We want a small quadcopter that children can fly from a phone and build onto with toy bricks. Schools want it for coding lessons and parents want it for the living room and the garden, so it has to hang still when the child lets go of the screen. It should fly for 9 minutes on a charge. An empty battery must be swapped by hand in seconds, and it charges in the aircraft from an ordinary Micro-USB phone charger. The child also has to see in the air which end is the front.

Our accessories are already designed. They grip a field of two by three toy-brick studs (4.8 mm across, 1.8 mm high, 8 mm apart) on top of the aircraft. Four spring pins in the accessory press on the middle of the front four studs, flush with their tops, for supply, ground and two data lines at up to 0.5 A. The grabber picks up 4 g. Ready to fly, without an accessory, I want no more than 80 g, and it must fit a box insert 200 mm square and 50 mm high. It will hit walls and furniture, so the propellers need something that keeps them off a flat wall, and this has to come off and go back on without tools. It will also drop on hard floors. Take 2 m as the worst fall, after which it should fly again.

We plan 300,000 a year. It has to sell for about 100 euros, so the complete aircraft should leave the factory for under 30. How and where each piece is made is up to you.

**Design reasoning**

**What the brief comes down to**

- Weight to lift: about 72 g with propeller protection, plus 4 g of payload. Hover takes 18 to 19 g of thrust from each of four rotors.
- Energy: 9 minutes is 0.15 h. A cell of 2.04 Wh then allows a mean of 13.6 W.
- Fall: 0.08 kg x 9.81 x 2 m = 1.6 J, possibly on one corner.
- Cost: 30 euros for everything leaves little for motors and fasteners, and at 300,000 a year moulds are cheap per piece.

**Getting 9 minutes from a small cell**

1. *Motors: coreless brushed, 8.5 x 20 mm, direct drive.* Brushless motors would last longer, but each needs a three-phase driver. The cost target rules them out. A brushed motor needs one transistor and a diode.

2. *Propellers: 68 mm, two blades.* I estimate hover at 15,000 rpm and 1.07 mN m, which is 1.4 A at 0.77 mN m an ampere.
   - The 200 mm limit would allow about 80 mm. Torque for the same thrust grows with diameter, so copper loss rises from 1.4 to 1.9 W a motor, while shaft power falls only from 1.7 to 1.4 W.
   - At 55 mm the total power is about the same, but the speed rises to 15,000 x (68/55)² = 22,900 rpm, which wears brushes and bushes faster.
   - A finger can reach the blades, so their long edges are 0.6 mm thick and rounded, and the corners of the tips have a radius of 2 mm in plan. Edges of 0.3 mm would press about twice as hard on the skin. What the blunt edges cost in thrust is to be tested in flight.

3. *Thrust reserve.* The board limits each motor to 2.5 A, or 1.9 mN m, for an estimated 32 g. Four give 128 g against 76 g. The motors are rated at 1.7 mN m, so full thrust is for bursts.

4. *Cell: 3.7 V, 0.55 Ah, 20 C.* It gives 11 A. The peak is 4 x 2.5 + 0.8 = 10.8 A. Two connector blades a pole, at 6 A each, carry 12 A.

**Fitting rotors and body into the square**

5. *Rotors 88 mm apart, blades above the body.* Blades beside the body would push the motors outward. With the motor faces at 34.3 mm, the blades sweep over the corners of the nose about 3 mm above the canopy. Neighbouring discs stay 20 mm apart. Diagonal pairs turn the same way, so yaw comes from speed differences alone.

6. *Battery above, main board below.* With the battery underneath, sonar and camera would need cables to look past it. With the board at the bottom, both are soldered to it and look straight down. The pack slides out at the rear without opening the body.

**Surviving the floor**

7. *One frame of PA6.* It combines battery cage, four arms, motor sockets, board supports and battery latch. Separate arms would add joints at the places that take the blows, and screws to pay for. Unfilled nylon can flex, which the latch and the press fits need. It swells in damp air, so the second of the two dowels that locate the board stands in slots.

8. *Arms as pairs of trusses.* In plan each pair forms a triangle between the socket and two points on the body, so a sideways blow mostly pulls and pushes along the bars. The trusses are 10 mm deep at the socket and 14 to 16 mm at the body. A solid plate of that depth would weigh more.

9. *Motor sockets.* The 8.5 mm can is pressed into a ribbed bore of 8.36 mm, down to a ledge. About 13 mm of can stands in the open air. A TPE foot plugs each socket from below and meets the floor first in an upright landing.

10. *Four snap-on guards.* Each has a 90 degree rail with 8.5 mm between it and the blade tips. Full rings would add about 4 g. Two holes fit pegs on the socket, and two hooks catch in the truss windows, so no tool is needed.

**Bricks, battery and face**

11. *Stud deck in ABS.* It is separate from the frame because nylon's swelling would change the studs' grip. Gold-plated brass screws form the contacts. They also clamp a small board with soldered nuts under the deck, so one set of parts does both jobs. A bit with four teeth turns them by notches in the rim of the head. A drive recess in the middle would put a hole 0.6 mm deep just where the pins press.

12. *Battery latch.* A tongue 1.8 mm thick, moulded with the frame, catches a nub on the pack by 0.9 mm. A ring at its end lifts it. I estimate 4 to 5 N at the ring, still to be tested.

13. *Front and back.* White propellers and lit eyes mark the front, and black propellers the rear. The face is a separate black moulding in the white canopy, which saves painting.

**Making it at 300,000 a year**

- Frame: PA6, injection moulded with four slides. Truss windows therefore run straight along X or Y, and walls have 0.7 degrees of draft.
- Guards and propellers: PA6, injection moulded. Two propeller moulds, one for each hand, serve both colours.
- Canopy, face and belly cover: PC-ABS, injection moulded. The canopy needs a front slide, and a lifter inside the nose.
- Deck: ABS. Battery case: flame-retardant PC-ABS, because it encloses the cell. Eye lenses: clear PC. Feet: TPE. All injection moulded.
- Sonar collar: silicone, pressed in a mould. Barometer foam: die cut.
- Port contacts: headed brass wire with rolled threads.
- Boards: FR4, etched and machine placed.
- Bought: motors, cell, sonar, camera, connectors, switch, port nuts and nine thread-forming screws.

**Leads**

- Two 0.7 mm leads from each motor run in a groove 1.8 mm wide under the side truss. Nibs with a 1.3 mm gap pinch the pair. They enter at the side pillar and plug into the underside of the board; the plugs carry 3 A.
- Four leads join the port board to the main board.

**Order of assembly**

1. Press the motors into the frame, lay their leads, push in the feet.
2. Solder the main board; add collar and foam.
3. Lay the board on the frame's dowels, plug in the motors, and screw on the belly cover, which clamps the board.
4. Join deck, port board and contacts; screw them to the frame and plug in the lead.
5. Put lenses into the face and the face into the canopy. Slide the canopy on from the front and fit three screws.
6. Weld the battery case round its cell and slide the pack in.
7. Press on the propellers and snap on the guards.

To change a motor, pull its propeller and foot, take off the belly cover, unplug the motor, free its leads and pull it out upward.

**Check against the brief**

- Size, 200 x 200 x 50 mm: met, 176 x 176 x 42 mm over guards, feet and hubs.
- Mass, 80 g: to be worked out. The pieces as drawn add up to about 72 g with guards and 67 g without. Leads and the chips on the boards come on top, so the longer cell and its case may add less than 8 g.
- Flight, 9 minutes: missed. Hover takes 4 x 3.05 W in the motors and 2.7 W in the electronics, together 14.9 W. 2.04 Wh / 14.9 W = 8.2 minutes uses the whole cell, so there is no reserve for ageing, cold or wind either. Before release the pack needs a longer cell of the same 20 C, sized to carry its own extra weight and tested in flight. Two things have to be worked out:
  - Weight. At 80 g hover takes about 17.3 W, or 2.6 Wh in 9 minutes. At about 7.6 g a Wh with its case, the 8 g left buy 1 Wh. That makes 3.1 Wh and a reserve of 15% at most, so other pieces probably have to become lighter.
  - Room. The pack will stand out at the rear, the only open side of the bay, and must leave a finger room to lift the latch's ring. A case of the present height would run on only 3 mm under it.
- Payload, 4 g: met by the estimated thrust, 128 g against 80 + 4 = 84 g. The grabber's own mass comes on top, and we need it from the buyer.
- Accessory studs: met in size, 4.8 x 1.8 mm at 8 mm pitch. Grip depends on moulding tolerance and has to be tried with an accessory.
- Accessory contacts: met. Their heads are flush in the front four studs, and solid over the middle 1.9 mm, where the pins press. The port's plug is rated at 1 A, against the 0.5 A asked.
- Micro-USB charging in the aircraft: met. The socket at the tail feeds the charger 0.5 to 0.9 A at 5 V.
- Battery and guards without tools: met, by latch ring and snap hooks; latch force and the seconds a swap takes to be tested.
- Flying from a phone, coding lessons: not shown. Power is planned for a radio; link, app and programming access have to be worked out.
- Hovering hands-off: to be tested, with inertial sensor, barometer, sonar and camera.
- Telling front from back: to be tested outdoors.
- Flat walls: met for position, as the rails stand 10 mm beyond the blades. How hard a bump they take before bending into the blades is to be tested.
- Fall from 2 m: to be tested, above all the sockets' grip and the truss ends. Upside down the hubs land first, over 1 mm above the rails; if the motor shafts suffer, the rails must become higher.
- Under 30 euros: not costed; quotes for parts, moulds and assembly are needed before release. Brushed motors, the one-piece frame, snap fits and unpainted colours serve it.

What I don't accept: the guards are open above and below, and between neighbouring rails an object narrower than about 88 mm can reach a blade, so a child's finger can too. The controller stops all motors when a rotor is blocked, but only after the first blow. The blades' blunt edges and rounded tips spread that blow, but before release they must be shown not to break the skin of a test finger at full speed. The manual warns to keep fingers, eyes and hair away.

The model doesn't have the longer cell and case yet.

Nor do I accept that the cell has only 2% of current in hand at full throttle: cold or ageing can use that up, so the longer one must replace it before release.

Trade-off I accept: brushes wear out.

design.py (build123d, millimetres) builds the pieces and their assembly, and ends with product, the parts list, where each made piece names the folder of its shop programs. Its other words: bodies: what moves as one, the first standing still; joins: how the copies of a body hold; joints: a tree, each at 0 in the pose drawn; after: joints that move first; holds_by: the pair that keeps a setting, or hand, or load; stops: copies that meet at the end of a range; followers: pushed along until they touch; cables: drawn only; order: each copy with the way it comes from, and how far; show: about six seconds of the product at work; comes_out: pulls right out; limbs: a latch, tab or flap that bends as part of its piece; yearly: how many are made in a year; spec: the ratings, loads, sizes and flows of such a product; drives: what moves each axis; tools: tool points with their payload; balances: it walks, flies, swims or balances; tolerances: datums, sizes and fits that matter, by piece. Part 1 of 2:

FILE: design.py
"""Mini quadcopter of 67 g with a toy-brick accessory port. The nose points to -Y."""

import functools
import math
from collections import namedtuple

from build123d import *


# ---- Rotors
ROTOR = 44  # each rotor axis from the centre, in X and in Y
MOTOR_D, MOTOR_L, MOTOR_TOP = 8.5, 20, 34.3
MOTOR_SEAT = MOTOR_TOP - MOTOR_L
SHAFT_D, SHAFT_OUT = 1.0, 5
MOTOR_NOSE_D, MOTOR_NOSE_H, MOTOR_CAP_DEPTH = 3, 0.5, 0.4
HUB_D, HUB_H, HUB_Z = 4.6, 6.4, MOTOR_TOP + 0.9
HUB_BORE = 0.94  # across six flats that crush on the 1 mm motor shaft
HUB_BORE_DEPTH = MOTOR_TOP + SHAFT_OUT - HUB_Z  # the shaft bottoms, so the hub stays off the motor
HUB_DIMPLE_D, HUB_DIMPLE_H = 2.4, 0.35
BLADE_Z = 3.5  # middle of the blades above the hub's underside
BLADE = [  # radius, chord, pitch angle, thickness
    (1.0, 4.0, 42, 1.3), (4, 5.6, 32, 1.1), (8, 7.4, 24, 1.0), (13, 8.4, 19, 0.9),
    (19, 8.1, 16, 0.85), (25, 6.9, 14, 0.8), (30, 5.4, 13, 0.75), (34.2, 3.6, 12, 0.7)]
BLADE_CAMBER, BLADE_EDGE, BLADE_BULGE = 0.04, 0.6, 0.2  # the long edges are blunt and rounded, as a finger can reach them
BLADE_PLAN = [(0, -10), (34, -2, 2), (34, 2, 2), (0, 10)]  # trims the last section to a rounded tip

# ---- Motor sockets and feet
DRAFT, SHUT_OFF = 0.7, 4  # degrees: on walls, and where the halves of a mould shut on each other
SOCKET_R, SOCKET_WAIST = 5.7, 15.1  # widest at the waist, where the guard's pegs stand
SOCKET_TOP, SOCKET_TOP_SLOPE = 21.4, 18  # on the axis; the rim falls outward
SOCKET_FOOT, FOOT_SLOPE = 7.0, 40  # the slanted lower end, on the axis
SOCKET_BORE, SOCKET_GRIP, LEDGE_BORE, LEDGE_T, FOOT_BORE = 8.36, 2.9, 7.2, 0.8, 9.0
RECESSES, RECESS_D, RECESS_AT = 18, 1.0, 4.3  # the ribs between them grip the can
SOCKET_LEAD_IN, SOCKET_MOUTH = 0.8, 9.2  # depth, and diameter at the rim
PEG_D, PEG_OUT, PEG_ASIDE, PEG_CHAMFER = 3.2, 8.1, 1.2, 0.4
KEY_TIP = 15.3  # pointed, as a lead-in
KEY = [(5, 11.2), (KEY_TIP, 11.6), (KEY_TIP, 15.3), (12.5, 16.2), (9.3, 17.8), (5, 17.8)]  # outward and height; it fills the slot of the guard's fork
PROW_Z, GUARD_PLAY = (SOCKET_WAIST - 0.1, 18.2), 0.05  # the prow's flats spread the guard's hooks, and then seat its cheeks
GUSSET, GUSSET_Z, GUSSET_T = [(-3.5, 3.2), (-10, 3.6), (-8, 1.3), (-8, -1.3), (-10, -3.6), (-3.5, -3.2)], 14.4, 1.0  # between a socket's two trusses
FOOT_T, FOOT_EDGE = 3.0, 0.6  # the pad's thickness is measured upright
FOOT_PLUG_TOP, FOOT_PLUG_WALL, FOOT_SQUEEZE = 10.2, 1.2, 0.3
FOOT_WINDOW = [(-3.9, -2.7, 0.8), (-0.8, -1.5, 0.4), (-0.8, 1.5, 0.4), (-3.9, 2.7, 0.8)]

# ---- Trusses of the +X side. Windows run along "view"; start, post_top and post_foot are measured across it.
Truss = namedtuple("Truss", "root tip top bottom chord view start gusset post_top post_foot")
NODE = (21.9, 7.2)
TRUSSES = [
    Truss(NODE, (42.9, -38.8), 31.6, 16, 3.0, "X", 3.8, 1.3, -15.4, -16.8),
    Truss(NODE, (43.9, 38.7), 31.6, 16, 3.0, "X", 11.2, 1.3, 23.4, 25.4),
    Truss((13.8, -24.8), (38.7, -44.2), 32.6, 18.2, 2.0, "Y", 16.8, 5, 28.3, 29.8),
    Truss((13.6, 26.0), (38.7, 43.6), 33.0, 18.2, 2.0, "Y", 16.6, 4, 25.9, 28.0)]
TRUSS_TIP_TOP, TRUSS_TIP_BOTTOM = 22.8, 12.8
WEB_T, TOP_CHORD, LOW_CHORD, POST_W, WINDOW_R = 1.85, 2.3, 2.6, 1.8, 1.3
WINDOW_END = ROTOR - 8.7  # the guard's hooks catch on this edge
KEYWAY_L, KEYWAY_RAMP = 1.9, 1.5  # there each window narrows to the hook's height
GROOVE_W, GROOVE_H = 1.8, 1.7  # for the motor leads, under the side trusses
NIBS, NIB_D, NIB_GAP = (12, 26, 40), 0.8, 1.3  # along the groove; they pinch the two leads
BRICK, STUD_D, STUD_H, STUD_BORE = 8, 4.8, 1.8, 2.8  # toy-brick grid and stud
UNDER_STUDS = [(2.5 * BRICK, 0.4 + way * 3.5 * BRICK) for way in (-1, 1)]
STUD_PLATE_D, STUD_PLATE_Z, STUD_PLATE_T = 7.2, 16.3, 1.6

# ---- Battery cage
RIM = 18.2  # where frame, face, main board and belly cover meet
CAGE_X, CAGE_FRONT, CAGE_REAR, TAIL = 14.4, -26.4, 26.6, 25.3
BAY_X, BAY_FRONT, BAY_FLOOR, BAY_ROOF = 13.25, -18.7, 22, 31.9
FLOOR_T, ROOF_T, RAIL_TOP, WALL = 0.8, 1.0, 23.6, 1.0
ROOF_TOP = BAY_ROOF + ROOF_T
ROOF_IN, ROOF_OUT, STOP_X = 8.6, 12.9, 9
SIDE_OPENINGS = [(-17.5, 1.2), (10.8, 21.8)]
FLOOR_FRONT, FLOOR_WINDOWS = -15, [(-7.5, -2.5), (0, 18.5)]
FLOOR_WINDOW_X = 10.5
ROOF_WINDOW = (-15.5, -1.4)
RESTS, REST_X, REST_T = (-11.5, -6, 0, 14.4), 12, 0.9  # ribs that back the main board's edges, by their y
SONAR_POST, SONAR_POST_D = (2.2, -10), 1.8  # backs the main board over the sonar
DOWELS, DOWEL_D, DOWEL_L, DOWEL_PLAY = [(6.4, 22.4), (11.4, -17.6)], 1.4, 2.6, 0.1  # they locate main board and belly cover
DOWEL_SEAT, DOWEL_SLOT = 2.9, 0.8  # the second one stands in slots, as the frame swells in damp air
PILLAR = [(BAY_X, 1.9), (21.4, 4.2), (22.6, 7.2), (21.6, 9.9), (BAY_X, 10.9)]
PILLAR_WEB = [(BAY_X, 4.9), (21.6, 5.8), (21.6, 8.3), (BAY_X, 7.9)]
PILLAR_BOTTOM, PILLAR_STEP = 16.6, 25
DUCT = [(CAGE_X, 3.2), (20.6, 5.0), (20.6, 9.1), (CAGE_X, 9.8)]  # for the motor leads
DUCT_BEND = [(20, 5.1), (22.8, 4.9), (22.6, 7.2), (23.6, 9.3), (20, 9.0)]  # where they turn into the grooves
ROOF_LIP = 30.4  # lower edge of the lip across the front of the roof
PRONG = [(BAY_FRONT - 0.4, ROOF_LIP), (-25, ROOF_LIP), (-37, 26.6), (-37, 29), (-26, ROOF_TOP), (BAY_FRONT - 0.4, ROOF_TOP)]
PRONG_W, PRONG_LEG, PRONG_LEG_D = 2.6, (0, -33), 2.2  # its leg stands on the main board, over a post of the belly cover
LATCH_ROOT, LATCH_KNEE, LATCH_W, LATCH_T, LATCH_RISE, LATCH_LIFT = 5.6, 21.5, 10.2, 1.8, 17, 5.5
LATCH_TOP = BAY_ROOF + LATCH_T
RING_Y, RING_HOLE = 26, 6
RING_SINK, RING_SINK_SLOPE = 1.4, 40  # countersink under the ring: height over the bay's roof, and slope
LATCH_DIMPLE_Y, LATCH_DIMPLE_D = 13.2, 2.2
LATCH_HOLE = [(0, 16.2), (3.2, 18.8), (3.2, 19.9), (-3.2, 19.9), (-3.2, 18.8)]
LATCH_RIB = [(9.6, ROOF_TOP - 0.5), (9.6, 35.4), (LATCH_KNEE, LATCH_TOP + 0.2), (LATCH_KNEE, ROOF_TOP - 0.5)]

# ---- Screws
Screw = namedtuple("Screw", "d length pitch head_d head_h")
CANOPY_SCREW = Screw(1.4, 4, 0.5, 2.6, 0.8)
DECK_SCREW, BELLY_SCREW = Screw(1.2, 4, 0.4, 2.3, 0.7), Screw(1.2, 5, 0.4, 2.3, 0.7)
PILOT, SMALL_PILOT, CLEARANCE, CANOPY_HOLE, COUNTERBORE, BOSS_D = 1.1, 1.0, 1.6, 1.8, 3.0, 3.3
REAR_SCREW, NOSE_SCREW = (10.3, 19.3, 36.1), (0, -38, 30.6)  # where the heads bear
TOP_SCREWS, PAD_T = [REAR_SCREW, (-REAR_SCREW[0], *REAR_SCREW[1:]), NOSE_SCREW], 1.2
BELLY_SCREWS, BELLY_SCREW_Z = [(11.4, -23.6), (11.4, 21.4)], 16.4
SEAT_H, SEAT_PLAY, LEAD_IN = 0.8, 0.15, 0.3  # collars of deck and canopy that seat on the frame's bosses; usual chamfer

# ---- Guards: about the motor's axis, outward along the diagonal of +X and +Y
RAIL_R, RAIL_T, RAIL_H, RAIL_Z, RAIL_SPAN = 44.1, 1.6, 2.7, 39, 90
FORK, STRUT_HEADING, STRUT_W, STRUT_DEPTH = 16.3, 10.4, 1.8, 2.5
STRUT = [(-0.8, 15.2), (2.5, 16.6), (6.5, 19), (12.5, 24.2), (16.9, 31), (19.9, 41)]  # along it from the fork, height
STRUT_HEAD = [(19.3, 37.9), (19.8, 40.2), (22.7, 40.1), (22.7, 38)]
CHEEK_IN, CHEEK_OUT, CHEEK_HOLE = 6.5, 8.3, 3.3
HOOK_IN, HOOK_OUT, HOOK_TIP, HOOK_Z = 8.8, 10.3, 6.8, (16.6, 20.9)
FORK_HALF = (2.5, 1.45)  # outer half width at the cheeks and at the struts
FORK_SLOT = [(7.9, 0.95), (KEY_TIP + 0.2, 0.7), (16.6, 0.67), (20, 0.55)]  # along the diagonal, half width; a web lies between the middle two
CLIP_TOP = [(-13, HOOK_Z[1] - 1.2), (-10.9, HOOK_Z[1]), (-7, HOOK_Z[1]), (-5.6, 19), (-3, 17.9), (2.6, 17.2), (4.4, 18.6), (9.3, 18.6)]  # along the diagonal, height
CLIP_BOTTOM = [(9.3, 10.6), (3, 11.2), (-5.6, 14.4), (-6.6, HOOK_Z[0]), (-11.2, HOOK_Z[0]), (-13, HOOK_Z[0] + 0.8)]
CLIP_WAIST = 16.7  # its walls have draft up and down from here
NECK_TOP, NECK_BOTTOM = [(17, 15.5), (25, 17.6)], [(25, 14.9), (17, 11.8)]

# ---- Canopy, face and eyes
SKIN, BROW_STEP = 1.0, 0.35
CROWN_X = (0, 8.5, 14.5, 19)
CROWN = [  # y, then the height at each of CROWN_X
    (29, 34.9, 34.7, 33.9, 32.0), (19, 36.2, 36.0, 34.9, 32.2), (9, 36.6, 36.4, 35.3, 32.6),
    (-1, 36.6, 36.4, 35.4, 33.0), (-11, 36.6, 36.4, 35.4, 33.6), (-19, 36.2, 36.0, 35.2, 34.0),
    (-27, 34.4, 34.5, 34.5, 34.0), (-36, 31.7, 32.1, 32.8, 33.0), (-46, 28.0, 28.8, 30.4, 31.6)]
TAIL_EDGE = [(14.3, 26.6), (15.8, 17), (16.8, 8.5), (17, 3.4)]
WAIST_X, WAIST_REAR, WAIST_FRONT, TAIL_INNER = 14.6, 2.8, -26.2, 23.1
CREASE = [(15.2, -27), (7, -38.7), (0, -40.5)]
NOSE = [  # height, y of the tip, the corner's x and y, half width at NOSE_BACK
    (18, -40.2, 13.3, -33.4, 14.6), (21, -41.4, 14.1, -34, 15.2), (25, -42.6, 15, -34.6, 15.9),
    (31, -43.5, 16.2, -35.4, 16.9), (36, -43.8, 16.7, -35.8, 17.2)]
NOSE_BACK, HEAD_ROOM = -24, 32.9
CHEEK_EDGE = [(-32.1, 18), (-27.3, 36)]  # y, z
EYE_X, EYE_Z, EYE_D, EYE_FLOOR = 9.4, 25.3, 8, -35
MASK = [(0, 24.9), (3.7, 25.6), (5.6, 28), (8, 27), (11, 23), (10.2, 21), (12.3, 18.6), (17, 19.9), (17, 10)]  # cut from the nose, x and z
BROW_PEG, BROW_PEG_D, BROW_SINK = (13.9, 31), 2.0, 2.7
BROW_Y, BROW_SLANT = -38, 43  # where the hole's axis leaves the brow, and the brow's angle there
FACE = [(RIM, -36.4, 12.3, -30.8, 14.3), (21.5, -39, 12.9, -32.6, 14.3), (25, -41.3, 13.8, -34.1, 14.7),
        (27.5, -41.8, 14.4, -34.4, 15.1), (32.5, -42.3, 15.0, -34.9, 15.7)]
FACE_GATE = 13.4  # x of the gate on the lower edge of the face; the belly cover is relieved under its scar
FACE_TOP = [(0, 28.2), (4.5, 28.6), (7.5, 29.8), (12.6, 31.0), (13.2, 31.6), (17, 31.6)]  # x, z
LENS_D, LENS_FRONT, LENS_BACK, LENS_BARS = 3.1, -37.2, -27.6, [(0, 2.9), (-125, 2.3)]  # each bar's angle and length
LENS_BAR_W, LENS_LEG, LENS_FOOT = 1.1, 3, 20.2  # the leg leads down to the LED

# ---- Stud deck and port
DECK_X, DECK_REAR, DECK_TOP, DECK_T, DECK_GAP = 8.3, 9, 36.5, 1.15, 0.1
DECK_NOSE = [(DECK_X, -17), (7.3, -24.8), (5.3, -30), (2.9, -33.3), (0, -34.7)]
DECK_SLOPE = [(-15, DECK_TOP), (-21, 35.9), (-27, 34.5), (-36, 31.8)]
DECK_FLANGE, DECK_FLANGE_DROP, DECK_FLANGE_END = 0.9, 1.35, -21
PORT_Y = -4.2  # the middle row of studs
CONTACTS = [(way * BRICK / 2, PORT_Y - row * BRICK) for row in (0, 1) for way in (-1, 1)]
DECK_SCREWS = [(way * BRICK / 2, PORT_Y + BRICK) for way in (-1, 1)]  # black, deep in the two hollow studs
DECK_BOSS_D = 3.0
PORT_SLOT = (-9.4, 7, 1.8)  # middle, length, width
CONTACT_HEAD_D, CONTACT_HEAD_H, CONTACT_D, CONTACT_L = 2.8, 1.0, 1.6, 4.5
CONTACT_PITCH, CONTACT_THREAD = 0.35, 3  # M1.6; the contacts screw into nuts on the port board, and clamp it to the deck
CONTACT_NOTCHES, CONTACT_NOTCH_IN, CONTACT_NOTCH_W, CONTACT_NOTCH_DEPTH = 4, 0.45, 0.6, 0.5  # in the rim; the accessory's pins press on the solid middle
NUT_D, NUT_H, NUT_PILOT, NUT_HOLE = 3.3, 1.0, (2.0, 0.5), 2.1
BOARD_T, MAIN_BOARD_T = 0.8, 1.0
PORT_BOARD_X, PORT_BOARD_Y, PORT_BOARD_Z = 6.7, (-18.6, -1.4), 33.9

# ---- Belly cover and what looks through it
BELLY_T, BELLY_Z, BELLY_R = 0.9, 12.4, 34
BELLY = [(RIM, -36.4, 12.3, -30.8, 14.3), (16.8, -35.2, 11.8, -29.6, 14.2), (11.5, -31.8, 1.5, -31.4, 8.6)]  # as NOSE
CHIN = [(-19, BELLY_Z), (-37, 15.1)]  # the bottom rises to the nose, y and z
EAR = [(12, 1.5), (20.2, 3.9), (19.7, 7.2), (20.4, 10), (12, 11)]
SONAR_Y, SONAR_D, SONAR_H, SONAR_PINS, SONAR_PIN_D = -10, 10, 7.2, 5, 0.6
COLLAR_D, COLLAR_BORE, COLLAR_H, COLLAR_Z = 12.2, 9.7, 2.5, 13.3
FOAM_W, FOAM_H, FOAM_SQUEEZE, WELL_D = 6, 4, 1.2, 5.2  # over the barometer; a ring round the vent squeezes it
CAMERA_Y, CAMERA_HOLE, CAMERA_W, CAMERA_H = -0.4, 4.4, 6, 4.6
VENTS, VENT_D = [(0, -20.3), (0, 9.5)], 1.0
BUTTON, BUTTON_W, BUTTON_ROOT, BUTTON_SLIT, BUTTON_GAP = (-8.2, 7.2), 3.6, -17.5, 0.85, 0.2
PIP_D, PIP_Z = 2.4, 12.7  # proud of the tongue, but above the belly's crown
USB_X, USB_W, USB_H, USB_L, USB_MOUTH = -5, 7.5, 2.45, 5, 3.4  # Micro-USB B receptacle; its mouth lies so far from USB_Y
USB_Y, USB_PEGS, USB_LEGS = 21.4, (2.5, -1.46, 0.85), (3.5, 1.24, 0.6, 1.3)  # x, y and size of its holes in the board
USB_LIP, USB_LIP_L, USB_ROOM = 0.25, 0.6, 0.55  # its mouth flares so far; frame and belly cover stand so far off its shell
SWITCH_L, SWITCH_W, SWITCH_H, SWITCH_TRAVEL, PLUNGER_D = 4.2, 2.8, 1.9, 0.25, 1.6

# ---- Main board, its plugs and the leads
MAIN_BOARD = [(3.5, -34.3), (8, -32.3), (10.9, -29.9), (12.1, -26.1), (13, -25.4), (13, 24.1)]  # the +X half
BOARD_TOP = RIM + MAIN_BOARD_T
MOTOR_PLUG_X, MOTOR_PLUG_Y = 6.6, {-1: 2.6, 1: 11.8}  # under the board, for the front and the rear motors
MOTOR_PLUG_L, MOTOR_PLUG_W, MOTOR_PLUG_H, MOTOR_PLUG_PITCH = 4.5, 4.2, 1.55, 1.2
PORT_PLUG, PORT_PLUG_L, PORT_PLUG_W, PORT_PLUG_H, PORT_PLUG_PITCH = (3.3, -29), 6, 2.9, 4.25, 1.0
PORT_PAD_Y = -17
MOTOR_LEAD_D, PORT_LEAD_D = 0.7, 0.5

# ---- Battery
PACK_W, PACK_L, PACK_H, PACK_WALL = 26, 44, 9.6, 1.15
TONGUE_IN, TONGUE_H = 0.6, 0.5  # from the outside, and high; the tongue locates the halves of the case
PACK_Y, PACK_SPLIT = BAY_FRONT + PACK_L / 2, BAY_FLOOR + PACK_H / 2
CELL_W, CELL_L, CELL_H, CELL_FRONT = 23.3, 37, 6.7, BAY_FRONT + 5.5  # the case leaves it 9% of its height to swell
SEAL_L, SEAL_T = 3, 0.4  # the pouch's sealed end, which the tabs leave
TAB_X, TAB_W, TAB_T, TAB_H = 6, 3, 0.15, 3.2  # plus at +X; soldered flat, then the board is folded up
NUB_H, NUB_STEP, NUB_PLAY = 1.2, 0.6, 0.3  # upside down, the step meets the floor of the bay and keeps the pack out
GRIP_Y, GRIP_W, GRIP_L, GRIP_DEPTH = 23.1, 20, 1.2, 0.4  # a groove for the fingernail that draws the pack
POLES = (-4, -2, 0, 2, 4)  # of the blade connector: two plus, the thermistor, two minus
POLE_T, POLE_H, POLE_L = 0.6, 4, 3.6  # its blades; they pass the forks' noses by 1.8
HEADER_W, HEADER_L, HEADER_H, HEADER_Y = 11.6, 5.8, 10.4, BAY_FRONT - 0.6
HEADER_TAIL, HEADER_PEG, HEADER_HOLE = -5, (4.6, -1.7), 1.0  # y of the tails, x and y of the pegs, from its face
RECEPTACLE_W, RECEPTACLE_L, RECEPTACLE_H, RECEPTACLE_SLOT = 11.6, 3.6, 6, (1.5, 5)
PROTECTION_W, PROTECTION_H, PROTECTION_Y = 23.2, 7.1, BAY_FRONT + RECEPTACLE_L
GUIDE_X, GUIDE_T, GUIDE_PLAY = 10.5, 1.0, 0.05  # ribs in both halves hold that board's ends


# ---------------------------------------------------------------- shapes that several pieces use

def figure(points, plane=Plane.XY):
    """A polygon on a plane; a third number rounds that corner."""
    with BuildSketch(plane) as sketch:
        Polygon(*[p[:2] for p in points], align=None)
        for x, y, *radius in points:
            if radius:
                fillet(sketch.vertices().sort_by_distance((x, y, 0))[0], radius[0])
    return sketch.sketch


def slab(points, plane, amount, **options):
    with BuildPart() as block:
        extrude(figure(points, plane), amount, dir=plane.z_dir, **options)
    return block.part


def block(x, y, z):
    """A box between two values on each axis."""
    return Solid.make_box(x[1] - x[0], y[1] - y[0], z[1] - z[0], Plane((x[0], y[0], z[0])))


def pin(x, y, z0, z1, d, draft=0.0):
    """A round boss or core that is d across at z0 and narrows toward z1."""
    plane, length = Plane((x, y, z0), z_dir=(0, 0, z1 - z0)), abs(z1 - z0)
    if not draft:
        return Solid.make_cylinder(d / 2, length, plane)
    return Solid.make_cone(d / 2, d / 2 - length * math.tan(math.radians(draft)), length, plane)


def spigot(x, y, z0, z1, d, draft=0.0):
    """A pin whose end at z1 has a lead-in."""
    neck = z1 - math.copysign(LEAD_IN, z1 - z0)
    return pin(x, y, z0, neck, d, draft) + pin(x, y, neck, z1, d - 2 * abs(neck - z0) * math.tan(math.radians(draft)), 45)


def slanted_cone(plane, slant, *cuts):
    """Round about the plane's z, between cuts that fall toward its x by slant. Each cut is an offset and a diameter."""
    tilted = lambda offset: Plane(plane.offset(offset).location * Rot(0, slant, 0))
    return Solid.make_loft([Wire(Edge.make_ellipse(d / 2 / math.cos(math.radians(slant)), d / 2, tilted(offset))) for offset, d in cuts], ruled=True)


def level(z):
    return Plane.XY.offset(z)


def facing_front(y):
    """The plane of x and z at y; it extrudes toward the nose."""
    return Plane.XZ.offset(-y)


def both_sides(points):
    """The points of the +X half, then their mirror images in reverse."""
    return [*points, *[(-p[0], *p[1:]) for p in reversed(points) if p[0]]]


def left_and_right(points):
    return [(way * p[0], *p[1:]) for p in points for way in (1, -1)]


def slope_plane(z, angle):
    """The plane through height z on the axis that falls toward +X."""
    return Plane((0, 0, z), x_dir=(0, 1, 0), z_dir=(math.sin(math.radians(angle)), 0, math.cos(math.radians(angle))))


def bow(row, inset=0.0, tail=None):
    """A level section of nose, face or belly: an arc between two corners, and sides that run back."""
    z, tip, x, y, half = row
    corner, side = (x - inset, y + 0.4 * inset), (half - inset, NOSE_BACK)
    back = [side, (side[0], tail - inset)] if tail else [side]
    with BuildSketch(level(z)) as section:
        with BuildLine():
            ThreePointArc((-corner[0], corner[1]), (0, tip + inset), corner)
            Polyline(*both_sides([corner, *back]))
        make_face()
    return section.sketch


# ---------------------------------------------------------------- frame

def truss_plane(truss):
    """Upright, with its x from the root to the tip."""
    way = (Vector(truss.tip) - Vector(truss.root)).normalized()
    return Plane((*truss.root, 0), x_dir=way, z_dir=(way.Y, -way.X, 0))


def truss_windows(truss):
    """The plane square to the view, and the corners of the two windows on it."""
    k = 1 if truss.view == "X" else 0
    root, tip = truss.root[k], truss.tip[k]
    out = math.copysign(1, tip - root)
    top = lambda c: (c, truss.top + (TRUSS_TIP_TOP - truss.top) * (c - root) / (tip - root) - TOP_CHORD, WINDOW_R)
    low = lambda c: (c, truss.bottom + (TRUSS_TIP_BOTTOM - truss.bottom) * (c - root) / (tip - root) + LOW_CHORD - 0.3, WINDOW_R)
    half, end = out * POST_W / 2, out * WINDOW_END
    inner = [top(truss.start), top(truss.post_top - half), low(truss.post_foot - half), (*low(truss.start + 0.4 * out)[:2], truss.gusset)]
    throat, mouth = end - out * KEYWAY_L, end - out * (KEYWAY_L + KEYWAY_RAMP)
    sill, lintel = HOOK_Z[0] - GUARD_PLAY, HOOK_Z[1] + GUARD_PLAY
    outer = [top(truss.post_top + half), top(mouth)[:2], (throat, lintel), (end, lintel), (end, sill), (throat, sill), low(mouth)[:2], low(truss.post_foot + half)]
    return (Plane.YZ if k else Plane.XZ), [inner, outer]


def truss_band(truss, below, above, width, start=0.0, past=0.0):
    """A bar along the truss's lower edge."""
    length = math.dist(truss.root, truss.tip)
    z = lambda s: truss.bottom + (TRUSS_TIP_BOTTOM - truss.bottom) * s / length
    a, b = start, length + past
    return slab([(a, z(a) + below), (b, z(b) + below), (b, z(b) + above), (a, z(a) + above)], truss_plane(truss), width / 2, both=True)


def groove_room(truss):
    """The groove for the leads, less its nibs."""
    plane = truss_plane(truss)
    nibs = [plane.from_local_coords((s, 0, way * (NIB_GAP + NIB_D) / 2)) for s in NIBS for way in (1, -1)]
    return truss_band(truss, -4, GROOVE_H, GROOVE_W, past=2.4) - [pin(at.X, at.Y, 0, RIM + 1, NIB_D) for at in nibs]


def truss_body(truss):
    plane, length = truss_plane(truss), math.dist(truss.root, truss.tip)
    lean = 20 * math.tan(math.radians(DRAFT))
    section = [(-WEB_T / 2, 14), (WEB_T / 2, 14), (WEB_T / 2 - lean, 34), (lean - WEB_T / 2, 34)]
    across = Plane(plane.origin, x_dir=-plane.z_dir, z_dir=plane.x_dir)
    view, windows = truss_windows(truss)
    with BuildPart() as web:
        add(slab([(0, truss.bottom + 2), (length, TRUSS_TIP_BOTTOM + 2), (length, TRUSS_TIP_TOP), (0, truss.top)], plane, WEB_T, both=True))
        add(slab(section, across, length), mode=Mode.INTERSECT)
        fillet(web.edges().filter_by(lambda e: e.length > length / 2).sort_by(Axis.Z)[-2:], 0.45)
        for window in windows:
            extrude(figure(window, view), 60, both=True, mode=Mode.SUBTRACT)
        add(truss_band(truss, 0, LOW_CHORD, truss.chord))
    return web.part


def socket_place(x, y):
    """On a rotor axis, with +X pointing away from the centre."""
    return Location((x * ROTOR, y * ROTOR, 0), (0, 0, math.degrees(math.atan2(y, x))))


@functools.cache
def socket_body():
    lean = math.tan(math.radians(DRAFT))
    with BuildPart() as socket:
        revolve(figure([(0, 0), (SOCKET_R - SOCKET_WAIST * lean, 0), (SOCKET_R, SOCKET_WAIST), (SOCKET_R - 10 * lean, SOCKET_WAIST + 10), (0, SOCKET_WAIST + 10)], Plane.XZ), Axis.Z)
        split(bisect_by=slope_plane(SOCKET_TOP, SOCKET_TOP_SLOPE), keep=Keep.BOTTOM)
        split(bisect_by=slope_plane(SOCKET_FOOT, FOOT_SLOPE), keep=Keep.TOP)
        for way in (1, -1):
            with BuildSketch(cheek_plane(way).offset(4)):
                Circle(PEG_D / 2)
            extrude(amount=PEG_OUT - 4)
            chamfer(socket.edges(Select.LAST).sort_by(Axis((0, 0, 0), (1, way, 0)))[-1], PEG_CHAMFER)
        add([key_body(), slab(GUSSET, level(GUSSET_Z), GUSSET_T)])
    return socket.part


def key_body():
    """The fin that keys the guard against twisting, and the prow at its root. The fin is widest at the socket's waist."""
    (near, wide), (far, narrow) = FORK_SLOT[:2]
    half = lambda along: wide + (narrow - wide) * (along - near) / (far - near)
    plan = [(x, way * half(x)) for x, way in ((4, 1), (far + 1, 1), (far + 1, -1), (4, -1))]
    flat = CHEEK_IN - GUARD_PLAY
    prow = [((x + y) / math.sqrt(2), (y - x) / math.sqrt(2)) for x, y in ((0, 0), (5, 0), (flat, PEG_ASIDE), (flat, flat), (PEG_ASIDE, flat), (0, 5))]
    with BuildPart() as key:
        for amount in (4, -5):
            extrude(figure(plan, level(SOCKET_WAIST)), abs(amount), dir=(0, 0, amount), taper=DRAFT)
        add(slab(KEY, Plane.XZ, 2, both=True), mode=Mode.INTERSECT)
        add(slab([(KEY_TIP, 0), (0, KEY_TIP), (0, -KEY_TIP)], level(0), 20), mode=Mode.INTERSECT)
        add(slab(prow, level(PROW_Z[0]), PROW_Z[1] - PROW_Z[0]))
    return key.part


def cheek_plane(way):
    """Through the socket's axis, facing one of the guard's cheeks, with its origin behind the peg."""
    out = Vector(1, way, 0).normalized()
    return Plane(Vector(out.X, -out.Y, 0) * PEG_ASIDE + Vector(0, 0, SOCKET_WAIST), z_dir=out)


@functools.cache
def socket_room():
    with BuildPart() as room:
        add(pin(0, 0, MOTOR_SEAT, MOTOR_SEAT + SOCKET_GRIP, SOCKET_BORE))
        add(pin(0, 0, MOTOR_SEAT + SOCKET_GRIP, 26, SOCKET_BORE, -0.6))
        add(slanted_cone(level(SOCKET_TOP), SOCKET_TOP_SLOPE, (-SOCKET_LEAD_IN, SOCKET_BORE - 0.1), (0.1, SOCKET_MOUTH)))
        add(pin(0, 0, MOTOR_SEAT - 2, MOTOR_SEAT + 1, LEDGE_BORE))
        add(pin(0, 0, MOTOR_SEAT - LEDGE_T, 0, FOOT_BORE, -0.6))
        with Locations((0, 0, MOTOR_SEAT + 0.8)), PolarLocations(RECESS_AT, RECESSES, 180 / RECESSES):
            Cone(RECESS_D / 2 - 0.08, RECESS_D / 2 + 0.02, 9, align=(Align.CENTER, Align.CENTER, Align.MIN))
    return room.part


def bay_room(rear=60.0):
    return block((-BAY_X, BAY_X), (BAY_FRONT, rear), (BAY_FLOOR, BAY_ROOF))


def header_window(rear, top=ROOF_LIP):
    """In the front wall of the bay; the battery header rises in it."""
    lean = (top - BAY_FLOOR) * math.tan(math.radians(SHUT_OFF))
    return slab(both_sides([(STOP_X, RIM - 1), (STOP_X, BAY_FLOOR), (STOP_X - lean, top)]), facing_front(rear), rear - CAGE_FRONT + 1)


def usb_notch():
    """In the rim of the tail wall, for the flared mouth of the USB socket."""
    return block((USB_X - USB_W / 2 - USB_ROOM, USB_X + USB_W / 2 + USB_ROOM), (TAIL - WALL - 0.2, TAIL), (RIM - 1, RIM + USB_ROOM))


def dowel_seat(at, z0, z1, draft, slot=0.0):
    """A boss round a dowel, tied to the nearest wall."""
    x, y = at
    plan = Plane((x, y, z0), x_dir=(0, 1, 0) if abs(x) < STOP_X else (1, 0, 0), z_dir=(0, 0, z1 - z0))
    reach = TAIL - WALL / 2 - y if abs(x) < STOP_X else BAY_X + WALL / 2 - x
    return pin(x, y, z0, z1, DOWEL_SEAT + slot, draft) + slab([(0, -WALL / 2), (reach, -WALL / 2), (reach, WALL / 2), (0, WALL / 2)], plan, abs(z1 - z0))


def dowel_holes(z, depth, grow=0.0):
    """A round hole and a slot; with grow, only their lead-ins."""
    d = DOWEL_D + DOWEL_PLAY + 2 * grow
    with BuildPart() as holes:
        with BuildSketch(level(z)):
            with Locations(DOWELS[0]):
                Circle(d / 2)
            with Locations(DOWELS[1]):
                SlotOverall(d + DOWEL_SLOT, d, 90)
        extrude(amount=depth, taper=45 if grow else 0)
    return holes.part


def board_rests():
    """What the main board lies against, besides its screw bosses."""
    under = BAY_FLOOR - FLOOR_T / 2
    rib = lambda way, y: [(way * x, y + side * REST_T / 2) for x, side in ((REST_X, -1), (BAY_X + 0.3, -1), (BAY_X + 0.3, 1), (REST_X, 1))]
    return [*[slab(rib(way, y), level(BOARD_TOP), under - BOARD_TOP, taper=-DRAFT) for y in RESTS for way in (1, -1)],
            pin(*SONAR_POST, BOARD_TOP, under, SONAR_POST_D, -DRAFT),
            *[dowel_seat(at, BOARD_TOP, under, -DRAFT) + spigot(*at, BOARD_TOP, BOARD_TOP - DOWEL_L, DOWEL_D) for at in DOWELS]]


def ring_countersink():
    """The latch's lead-in: the battery's nub passes under the wall of the ring's hole, and lifts the tongue on this slope."""
    return pin(0, RING_Y, BAY_ROOF + RING_SINK, BAY_ROOF, RING_HOLE, RING_SINK_SLOPE - 90)


def latch_body():
    """The springy tongue that catches the battery, with the ring that lifts it."""
    half, rise = LATCH_W / 2, 12 * math.tan(math.radians(LATCH_RISE))
    side = [(LATCH_ROOT - 1, BAY_ROOF), (LATCH_KNEE, BAY_ROOF), (LATCH_KNEE + 12, BAY_ROOF + rise),
            (LATCH_KNEE + 12, ROOF_TOP + rise), (LATCH_KNEE + 1, LATCH_TOP), (LATCH_ROOT - 1, LATCH_TOP)]
    with BuildPart() as latch:
        with BuildSketch(level(BAY_ROOF - 1)):
            Polygon((-half, LATCH_ROOT - 1), (half, LATCH_ROOT - 1), (half, RING_Y), (-half, RING_Y), align=None)
            with Locations((0, RING_Y)):
                Circle(half)
                Circle(RING_HOLE / 2, mode=Mode.SUBTRACT)
            add(figure(LATCH_HOLE), mode=Mode.SUBTRACT)
        extrude(amount=8)
        add(slab(side, Plane.YZ, LATCH_W, both=True), mode=Mode.INTERSECT)
        for x in (-half, half - WALL):
            add(slab(LATCH_RIB, Plane.YZ.offset(x), WALL))
        add(pin(0, LATCH_DIMPLE_Y, LATCH_TOP, LATCH_TOP - 0.2, LATCH_DIMPLE_D, 45), mode=Mode.SUBTRACT)
        add(ring_countersink(), mode=Mode.SUBTRACT)
    return latch.part


def cage_body():
    under = BAY_FLOOR - FLOOR_T
    with BuildPart() as cage:
        add(slab(both_sides([(CAGE_X, CAGE_FRONT), (CAGE_X, CAGE_REAR)]), level(RIM), ROOF_TOP - RIM, taper=DRAFT))
        rooms = [
            bay_room(),
            block((-BAY_X, BAY_X), (CAGE_FRONT - 1, TAIL - WALL), (RIM - 1, under)),  # the main board lies here
            block((-BAY_X, BAY_X), (TAIL, CAGE_REAR + 1), (RIM - 1, BAY_FLOOR + 1)),
            slab(both_sides([(BAY_X, CAGE_FRONT - 1), (BAY_X, BAY_FRONT - WALL)]), level(BAY_FLOOR), 12, taper=-DRAFT),
            header_window(BAY_FRONT),
            usb_notch(),
            block((-STOP_X, STOP_X), (CAGE_FRONT, FLOOR_FRONT), (RIM - 1, BAY_FLOOR + 1)),
            slab(both_sides([(ROOF_IN, LATCH_ROOT), (ROOF_IN, TAIL_INNER - 0.4), (BAY_X, 25.2), (BAY_X, CAGE_REAR + 1)]), level(BAY_ROOF - 1), 3),
            slab(both_sides([(7, y, 1.5) for y in ROOF_WINDOW]), level(BAY_ROOF - 1), 3),
            *[slab(both_sides([(FLOOR_WINDOW_X, y, 2) for y in span]), level(under - 1), 3) for span in FLOOR_WINDOWS],
            *[slab([(y0 + 0.5, RAIL_TOP, 1), (y1 - 0.5, RAIL_TOP, 1), (y1, ROOF_TOP + 1), (y0, ROOF_TOP + 1)], Plane.YZ.offset(x), 3)
              for y0, y1 in SIDE_OPENINGS for x in (ROOF_OUT, -ROOF_OUT - 3)]]
        add(rooms, mode=Mode.SUBTRACT)
        add([latch_body(), *board_rests(), slab(PRONG, Plane.YZ, PRONG_W / 2, both=True),
             pin(*PRONG_LEG, PRONG[2][1] + 2, BOARD_TOP, PRONG_LEG_D, DRAFT),
             *[block(sorted((way * STOP_X, way * (EYE_X + 2))), (LENS_BACK + 0.15, CAGE_FRONT + 0.5), (under, BAY_FLOOR)) for way in (1, -1)],  # they trap the lenses
             *[pin(*at, BAY_ROOF, DECK_TOP - DECK_T, DECK_BOSS_D, DRAFT) for at in DECK_SCREWS],
             pin(*NOSE_SCREW[:2], NOSE_SCREW[2] - PAD_T - 3.4, NOSE_SCREW[2] - PAD_T, BOSS_D, DRAFT),
             *[pin(x, y, BAY_ROOF, z - PAD_T, BOSS_D, DRAFT) for x, y, z in left_and_right([REAR_SCREW])],
             *[pin(x, y, under + 0.4, BOARD_TOP, BOSS_D + 0.7, DRAFT) for x, y in left_and_right(BELLY_SCREWS)]])
    return cage.part


def arms_body():
    """The pillar, the four trusses and the two sockets of the +X side."""
    x, y = NODE
    with BuildPart() as arms:
        add(slab(PILLAR, level(PILLAR_BOTTOM), PILLAR_STEP - PILLAR_BOTTOM, taper=DRAFT))
        add(block((0, CAGE_X + 0.1), (-5, 15), (10, RIM)), mode=Mode.SUBTRACT)
        web = slab(PILLAR_WEB, level(PILLAR_STEP - 1), 10, taper=DRAFT)
        add(web & slab([(12, 20), (24, 20), (24, 31.2), (12, ROOF_TOP + 0.2)], Plane.XZ, 20, both=True))
        side = TRUSSES[0]
        add([pin(x, y, side.bottom + 2.8, side.top + 0.05, 2.6, DRAFT), pin(x, y, side.bottom - 0.05, side.bottom + 2.8, side.chord + 0.3)])
        add([truss_body(truss) for truss in TRUSSES])
        add([socket_body().moved(socket_place(1, way)) for way in (1, -1)])
        add([pin(*at, STUD_PLATE_Z, STUD_PLATE_Z + STUD_PLATE_T, STUD_PLATE_D, 3) + pin(*at, STUD_PLATE_Z, STUD_PLATE_Z - STUD_H, STUD_D) for at in UNDER_STUDS])
        add([*[pin(*at, STUD_PLATE_Z - STUD_H, STUD_PLATE_Z, STUD_BORE) for at in UNDER_STUDS],
             *[socket_room().moved(socket_place(1, way)) for way in (1, -1)],
             *[groove_room(truss) for truss in TRUSSES[:2]],
             slab(DUCT, level(PILLAR_BOTTOM - 2), PILLAR_STEP - PILLAR_BOTTOM + 1, taper=DRAFT),
             slab(DUCT_BEND, level(side.bottom - 1), GROOVE_H + 1), block((0, BAY_X), (-ROTOR, ROTOR), (RIM - 1, BAY_ROOF))], mode=Mode.SUBTRACT)
    return arms.part


@functools.cache
def make_frame():
    arms = arms_body()
    with BuildPart() as frame:
        add(cage_body())
        add([arms, arms.mirror(Plane.YZ)])
        add([*[pin(x, y, z, z - 5, PILOT) for x, y, z in TOP_SCREWS],
             *[pin(x, y, z - PAD_T, z - PAD_T - LEAD_IN, PILOT + 0.5, 45) for x, y, z in TOP_SCREWS],
             *[pin(*at, DECK_TOP - DECK_T, DECK_TOP - DECK_T - LEAD_IN, SMALL_PILOT + 0.5, 45) for at in DECK_SCREWS],
             *[pin(*at, BOARD_TOP, BOARD_TOP + LEAD_IN, SMALL_PILOT + 0.5, 45) for at in left_and_right(BELLY_SCREWS)],
             *[pin(*at, DECK_TOP, BAY_ROOF - 0.1, SMALL_PILOT) for at in DECK_SCREWS],
             *[pin(x, y, RIM, BAY_FLOOR + 0.1, SMALL_PILOT) for x, y in left_and_right(BELLY_SCREWS)]], mode=Mode.SUBTRACT)
    return frame.part


@functools.cache
def make_foot():
    """About the motor's axis, with +X outward."""
    radius = SOCKET_R - 0.15
    with BuildPart() as foot:
        add(pin(0, 0, -3, 15, 2 * radius))
        split(bisect_by=slope_plane(SOCKET_FOOT, FOOT_SLOPE), keep=Keep.BOTTOM)
        split(bisect_by=slope_plane(SOCKET_FOOT - FOOT_T, FOOT_SLOPE), keep=Keep.TOP)
        fillet(foot.faces().filter_by(GeomType.PLANE).sort_by(Axis.Z)[0].edges(), FOOT_EDGE)
        plug = spigot(0, 0, 0, FOOT_PLUG_TOP, FOOT_BORE + 0.28 + FOOT_SQUEEZE, 0.6) - pin(0, 0, FOOT_PLUG_TOP + 1, 0, FOOT_BORE - 2 * FOOT_PLUG_WALL, 1)
        add(plug.split(slope_plane(SOCKET_FOOT - 0.5, FOOT_SLOPE), Keep.TOP))
        add(slab(FOOT_WINDOW, level(0), 15), mode=Mode.SUBTRACT)
    return foot.part


# ---------------------------------------------------------------- guard

DIAGONAL = Plane((0, 0, 0), x_dir=(1, 1, 0), z_dir=(1, -1, 0))


def on_diagonal(along, aside):
    return ((along - aside) / math.sqrt(2), (along + aside) / math.sqrt(2))


def strut_plane():
    heading = math.radians(STRUT_HEADING)
    return Plane((FORK, FORK, 0), x_dir=(math.cos(heading), math.sin(heading), 0), z_dir=(math.sin(heading), -math.cos(heading), 0))


def clip_body():
    """The forked root: two blades, the cheeks that snap on the socket's pegs, and the bands that end in hooks."""
    neck, hug = NECK_TOP[-1][0] + 1, (SOCKET_R + 0.03) / math.sqrt(2)
    half = [on_diagonal(neck, FORK_HALF[1]), (CHEEK_OUT - FORK_HALF[0] * math.sqrt(2), CHEEK_OUT), (-2.2, CHEEK_OUT, 4), (-6, 5.2, 6), (-HOOK_OUT, 0.6, 1.5), (-HOOK_OUT, -HOOK_TIP), (-HOOK_IN, -HOOK_TIP),
            (-HOOK_IN, 0.1), (-hug - 1.5, hug - 1.5), (-1.6, CHEEK_IN), on_diagonal(CHEEK_IN * math.sqrt(2) - FORK_SLOT[0][1], FORK_SLOT[0][1]), on_diagonal(*FORK_SLOT[1])]
    plan = [*half, *[(p[1], p[0], *p[2:]) for p in reversed(half)]]
    slot = [on_diagonal(*p) for p in FORK_SLOT[2:]]
    with BuildPart() as clip:
        extrude(figure(plan, level(CLIP_WAIST)), 7, dir=(0, 0, -1), taper=DRAFT)
        mirror(about=level(CLIP_WAIST))
        with BuildSketch(DIAGONAL):
            with BuildLine():
                Polyline(*CLIP_BOTTOM, *CLIP_TOP)
                ThreePointArc(CLIP_TOP[-1], *NECK_TOP)
                Line(NECK_TOP[-1], NECK_BOTTOM[0])
                ThreePointArc(*NECK_BOTTOM, CLIP_BOTTOM[0])
            make_face()
        extrude(amount=12, both=True, mode=Mode.INTERSECT)
        add(slab([*slot, *[p[::-1] for p in reversed(slot)]], level(5), 20), mode=Mode.SUBTRACT)
    return clip.part


def cheek_hole(plane):
    """With its countersink, on a plane that faces out of the cheek."""
    return Solid.make_cylinder(CHEEK_HOLE / 2, 4, plane.offset(-2.2)) + Solid.make_cone(CHEEK_HOLE / 2, CHEEK_HOLE / 2 + 1.2, 0.8, plane.offset(-0.4))


CHEEK_FACES = [Plane((CHEEK_OUT, PEG_ASIDE, SOCKET_WAIST), z_dir=(1, 0, 0)), Plane((PEG_ASIDE, CHEEK_OUT, SOCKET_WAIST), z_dir=(0, 1, 0))]


def strut_body():
    plane = strut_plane()
    with BuildPart() as strut:
        with BuildLine(plane) as path:
            Spline(*STRUT)
        start = path.line.edges()[0]
        with BuildSketch(Plane(start @ 0, x_dir=(start % 0).cross(plane.z_dir), z_dir=start % 0)):
            Ellipse(STRUT_DEPTH / 2, STRUT_W / 2)
        sweep(path=start)
        split(bisect_by=level(RAIL_Z + RAIL_H / 2), keep=Keep.BOTTOM)
        add(slab(STRUT_HEAD, plane, STRUT_W / 2 - 0.1, both=True))
        split(bisect_by=DIAGONAL.offset(0.1), keep=Keep.TOP)
    return strut.part


@functools.cache
def make_guard():
    inner, low, high = RAIL_R - RAIL_T, RAIL_Z - RAIL_H / 2, RAIL_Z + RAIL_H / 2
    section = [(inner + 0.1, low, 0.3), (RAIL_R - 0.2, low, 0.7), (RAIL_R, RAIL_Z), (RAIL_R - 0.2, high, 0.7), (inner + 0.1, high, 0.3), (inner, RAIL_Z)]
    strut = strut_body()
    with BuildPart() as guard:
        revolve(figure(section, Plane.XZ), Axis.Z, RAIL_SPAN)
        bevel = slab([(-1, low - 0.1), (2.2, low - 0.1), (0.3, RAIL_Z + 0.3), (1.2, high + 0.1), (-1, high + 0.1)], Plane.YZ, RAIL_R + 1)
        add([bevel, bevel.mirror(DIAGONAL)], mode=Mode.SUBTRACT)
        add(clip_body())
        add(strut)
        add(strut.mirror(DIAGONAL))
        for plane in CHEEK_FACES:
            add(cheek_hole(plane), mode=Mode.SUBTRACT)
    return guard.part


# ---------------------------------------------------------------- propellers and motors

def blade_plane(radius, pitch):
    """Across the blade on +X; its x runs along the chord to the leading edge, which is the high one."""
    angle = math.radians(pitch)
    return Plane((radius, 0, BLADE_Z), x_dir=(0, math.cos(angle), math.sin(angle)), z_dir=(1, 0, 0))


def blade_body():
    with BuildPart() as blade:
        for radius, chord, pitch, thick in BLADE:
            half, crown, edge = chord / 2 - BLADE_BULGE, BLADE_CAMBER * chord, BLADE_EDGE / 2
            with BuildSketch(blade_plane(radius, pitch)):
                with BuildLine():
                    ThreePointArc((-half, edge), (0, crown + thick / 2), (half, edge))
                    ThreePointArc((half, edge), (half + BLADE_BULGE, 0), (half, -edge))
                    ThreePointArc((half, -edge), (0, crown - thick / 2 - 0.05), (-half, -edge))
                    ThreePointArc((-half, -edge), (-half - BLADE_BULGE, 0), (-half, edge))
                make_face()
        loft()
        add(slab(BLADE_PLAN, Plane.XY, 8), mode=Mode.INTERSECT)
    return blade.part


@functools.cache
def make_propeller_ccw():
    """Lifts when it turns anticlockwise, seen from above."""
    radius, blade = HUB_D / 2, blade_body()
    with BuildPart() as propeller:
        revolve(figure([(0, 0), (radius - 0.1, 0, 0.3), (radius, BLADE_Z), (radius - 0.1, HUB_H, 0.9), (0, HUB_H)], Plane.YZ), Axis.Z)
        add(blade)
        add(blade.rotate(Axis.Z, 180))
        with BuildSketch():
            RegularPolygon(HUB_BORE / 2, 6, major_radius=False)
        extrude(amount=HUB_BORE_DEPTH, mode=Mode.SUBTRACT)
        add([pin(0, 0, 0, 0.3, HUB_BORE + 0.6, 45), pin(0, 0, HUB_H, HUB_H - HUB_DIMPLE_H, HUB_DIMPLE_D, 45)], mode=Mode.SUBTRACT)
    return propeller.part


@functools.cache
def make_propeller_cw():
    with BuildPart() as propeller:
        add(mirror(make_propeller_ccw(), Plane.XZ, mode=Mode.PRIVATE))
    return propeller.part


@functools.cache
def make_motor_can():
    with BuildPart() as can:
        add(pin(0, 0, 0, -MOTOR_L, MOTOR_D))
        fillet(can.edges().group_by(Axis.Z)[-1], 0.4)
        chamfer(can.edges().group_by(Axis.Z)[0], 0.2)
        add(pin(0, 0, 0, MOTOR_NOSE_H, MOTOR_NOSE_D))
        add(pin(0, 0, -MOTOR_L, MOTOR_CAP_DEPTH - MOTOR_L, MOTOR_D - 1.2), mode=Mode.SUBTRACT)
        with PolarLocations(MOTOR_D * 0.3, 3, 90):
            Hole(0.35, 0.6)
        add(pin(0, 0, MOTOR_NOSE_H, 2 - MOTOR_L, SHAFT_D + 0.06), mode=Mode.SUBTRACT)
    return can.part


@functools.cache
def make_motor_shaft():
    with BuildPart() as shaft:
        add(pin(0, 0, SHAFT_OUT, 3 - MOTOR_L, SHAFT_D))
        chamfer(shaft.edges().group_by(Axis.Z)[-1], 0.1)
    return shaft.part


# ---------------------------------------------------------------- canopy, face, eyes, deck

@functools.cache
def under_crown(lift):
    """All that lies under the canopy's upper surface, raised by lift."""
    with BuildPart() as room:
        for y, *heights in CROWN:
            points = both_sides([(x, z + lift) for x, z in zip(CROWN_X, heights)][::-1])
            with BuildSketch(facing_front(y)):
                with BuildLine():
                    Spline(*points)
                    Polyline(points[-1], (-CROWN_X[-1], 10), (CROWN_X[-1], 10), points[0])
                make_face()
        loft()
    return room.part


@functools.cache
def nose_body(inset):
    with BuildPart() as nose:
        loft([bow(row, inset) for row in NOSE])
    return nose.part

def shield(grow, rear):
    """The deck's outline in plan."""
    side = [(x + grow * x / DECK_X, y - grow * (1 - x / DECK_X)) for x, y in DECK_NOSE]
    with BuildSketch() as plan:
        with BuildLine():
            Spline(*both_sides(side), tangents=[(0, -1), (0, 1)])
            Polyline(*both_sides([side[0], (side[0][0], rear)]))
        make_face()
    return plan.sketch


def eye_room(way, d, y0, y1, draft=0.0):
    """Round about an eye's axis: d across at y0, and narrowing toward y1."""
    return pin(0, 0, y0, y1, d, draft).rotate(Axis.X, -90).translate((way * EYE_X, 0, EYE_Z))


def brow_peg(way, d, y0, y1, draft=0.0):
    return pin(0, 0, y0, y1, d, draft).rotate(Axis.X, -90).translate((way * BROW_PEG[0], 0, BROW_PEG[1]))


def brow_cone(way, *cuts):
    """About a brow hole's axis, between cuts along the brow. Each cut is a height over the brow and a diameter."""
    return slanted_cone(Plane((way * BROW_PEG[0], BROW_Y, BROW_PEG[1]), x_dir=(way, 0, 0), z_dir=(0, -1, 0)), BROW_SLANT, *cuts)


def boss_fork(x, y, z):
    """Under a rear pad of the canopy: it slides onto the frame's boss from the front."""
    way, inner = math.copysign(1, x), BOSS_D / 2 + SEAT_PLAY / 2
    with BuildPart() as fork:
        add(pin(x, y, z - PAD_T - SEAT_H, z, 2 * (inner + 0.8), -DRAFT) & under_crown(-SKIN / 2))
        add(block(sorted((x - way * 1.2, x + way * 4)), (y - 4, y + 1.6), (z - 4, z + 1)), mode=Mode.INTERSECT)
        add(pin(x, y, z - 4, z - PAD_T, 2 * inner), mode=Mode.SUBTRACT)
        add(slab([(x + way * u, y + v) for u, v in ((-4, 0), (inner, 0), (inner + LEAD_IN, 2), (-4, 2))], level(z - 4), 4 - PAD_T), mode=Mode.SUBTRACT)
    return fork.part


def canopy_cuts():
    """What is cut from the nose, straight from the front."""
    return [slab(both_sides(MASK), facing_front(-25), 25),
            *[eye_room(way, EYE_D, -33, -46, -1) for way in (1, -1)]]


def head_body():
    """Brow, cheeks and fangs."""
    (y0, z0), (y1, z1) = CHEEK_EDGE
    with BuildPart() as head:
        add(nose_body(0))
        add(under_crown(BROW_STEP), mode=Mode.INTERSECT)
        add(nose_body(SKIN).split(level(HEAD_ROOM), Keep.BOTTOM) & under_crown(-0.7), mode=Mode.SUBTRACT)
        split(bisect_by=Plane((0, y0, z0), x_dir=(1, 0, 0), z_dir=(0, z0 - z1, y1 - y0)), keep=Keep.TOP)
        with BuildSketch(level(28.5)):
            with BuildLine():
                ThreePointArc((-CREASE[1][0], CREASE[1][1]), CREASE[2], CREASE[1])
                Polyline(*both_sides([CREASE[1], CREASE[0], (CREASE[0][0], -20)]))
            make_face()
        extrude(amount=10, mode=Mode.SUBTRACT)
    return head.part


@functools.cache
def make_canopy():
    _, tip, x, y, _ = NOSE[3]
    corner = (x - SKIN / 2, y + 0.2)
    with BuildPart() as canopy:
        with BuildSketch(level(25)):
            with BuildLine():
                ThreePointArc((-corner[0], corner[1]), (0, tip + 0.65), corner)
                for way in (1, -1):
                    flip = lambda points: [(way * a, b) for a, b in points]
                    Polyline(*flip([corner, (corner[0] + 0.6, -28.1), (WAIST_X, WAIST_FRONT), (WAIST_X, WAIST_REAR), TAIL_EDGE[-1]]))
                    Spline(*flip(TAIL_EDGE))
                Polyline(*both_sides([TAIL_EDGE[0], (DECK_X + DECK_GAP, TAIL_INNER)]))
            make_face()
            add(shield(DECK_GAP, 30), mode=Mode.SUBTRACT)
        extrude(amount=15)
        add(under_crown(0), mode=Mode.INTERSECT)
        add(under_crown(-SKIN), mode=Mode.SUBTRACT)
        add(head_body())
        for cut in canopy_cuts():
            add(cut, mode=Mode.SUBTRACT)
        for way in (1, -1):
            add([brow_peg(way, BROW_PEG_D - 0.04, -34, -42), brow_cone(way, (-0.45, BROW_PEG_D - 0.2), (0.15, BROW_SINK), (1.5, BROW_SINK + 0.05))], mode=Mode.SUBTRACT)
        x, y, z = NOSE_SCREW  # a web ties its pad to the nose
        add(block((x - BOSS_D / 2 - 0.4, x + BOSS_D / 2 + 0.4), (y - 6, y), (z - PAD_T, z + 1)) & under_crown(-SKIN / 2) & nose_body(SKIN / 2))
        for x, y, z in TOP_SCREWS:
            add(pin(x, y, z - PAD_T, z + 0.1, BOSS_D + 0.7))
            add(pin(x, y, z - PAD_T, z - 4, BOSS_D + 0.7), mode=Mode.SUBTRACT)
            if x:
                add(boss_fork(x, y, z))
            add(pin(x, y, z, z + 3, COUNTERBORE), mode=Mode.SUBTRACT)
            add(pin(x, y, z, z - 2, CANOPY_HOLE), mode=Mode.SUBTRACT)
    return canopy.part


@functools.cache
def face_body(inset):
    with BuildPart() as face:
        loft([bow(row, inset) for row in FACE])
    return face.part


def lens_figure(way, grow=0.0):
    """A disc with two bars, about the eye's axis."""
    with BuildSketch() as sketch:
        Circle(LENS_D / 2 + grow)
        for angle, length in LENS_BARS:
            Rectangle(length + grow, LENS_BAR_W + 2 * grow, angle if way > 0 else 180 - angle, align=(Align.MIN, Align.CENTER))
    return sketch.sketch


def eye_plane(way, y):
    return Plane((way * EYE_X, y, EYE_Z), x_dir=(1, 0, 0), z_dir=(0, -1, 0))


@functools.cache
def make_face_plate():
    with BuildPart() as face:
        add(face_body(0))
        room = face_body(1.15).cut(*[eye_room(way, EYE_D + 1.8, -44, EYE_FLOOR + SKIN, 1) for way in (1, -1)])
        add(room, mode=Mode.SUBTRACT)
        add(slab(both_sides([*FACE_TOP, (17, 40)]), facing_front(-20), 30), mode=Mode.SUBTRACT)
        add(slab(both_sides([(CAGE_X - 0.3, CAGE_FRONT - 0.1), (CAGE_X + 3, CAGE_FRONT - 2.7), (CAGE_X + 3, 0)]), level(10), 30), mode=Mode.SUBTRACT)
        for way in (1, -1):
            add(brow_peg(way, BROW_PEG_D, -33.6, -40) & brow_cone(way, (-5.5, 10), (-0.35, BROW_PEG_D - 0.5)))
            add(eye_room(way, EYE_D - 0.5, EYE_FLOOR, -44, -2), mode=Mode.SUBTRACT)
            extrude(eye_plane(way, EYE_FLOOR + 2) * lens_figure(way, -0.02), 3, mode=Mode.SUBTRACT)
            extrude(eye_plane(way, EYE_FLOOR + SKIN) * lens_figure(way, LEAD_IN - 0.05), LEAD_IN, taper=45, mode=Mode.SUBTRACT)
    return face.part


def lens_body(way):
    """A light pipe: the leg takes the LED's light, and a mirror face at 45 degrees turns it to the front."""
    half, back, top = LENS_D / 2 + 0.1, EYE_FLOOR + SKIN, EYE_Z + LENS_D / 2 + 0.3
    side = [(back, EYE_Z - half), (LENS_BACK - LENS_LEG, EYE_Z - half), (LENS_BACK - LENS_LEG, LENS_FOOT), (LENS_BACK, LENS_FOOT),
            (LENS_BACK, top - LENS_LEG), (LENS_BACK - LENS_LEG, top), (back, top)]
    with BuildPart() as lens:
        add(slab(side, Plane.YZ.offset(way * EYE_X), half, both=True))
        extrude(eye_plane(way, LENS_BACK - LENS_LEG) * lens_figure(way), LENS_BACK - LENS_LEG - LENS_FRONT)
    return lens.part


@functools.cache
def make_lens_right():
    return lens_body(1)


@functools.cache
def make_lens_left():
    return lens_body(-1)


def under_deck(drop):
    """All that lies under the deck's upper surface, lowered by drop."""
    points = [(y, z - drop) for y, z in DECK_SLOPE]
    with BuildPart() as room:
        with BuildSketch(Plane.YZ):
            with BuildLine():
                Spline(*points, tangents=[(-1, 0), (-1, -0.32)])
                Polyline(points[-1], (points[-1][0], 20), (15, 20), (15, points[0][1]), points[0])
            make_face()
        extrude(amount=14, both=True)
    return room.part
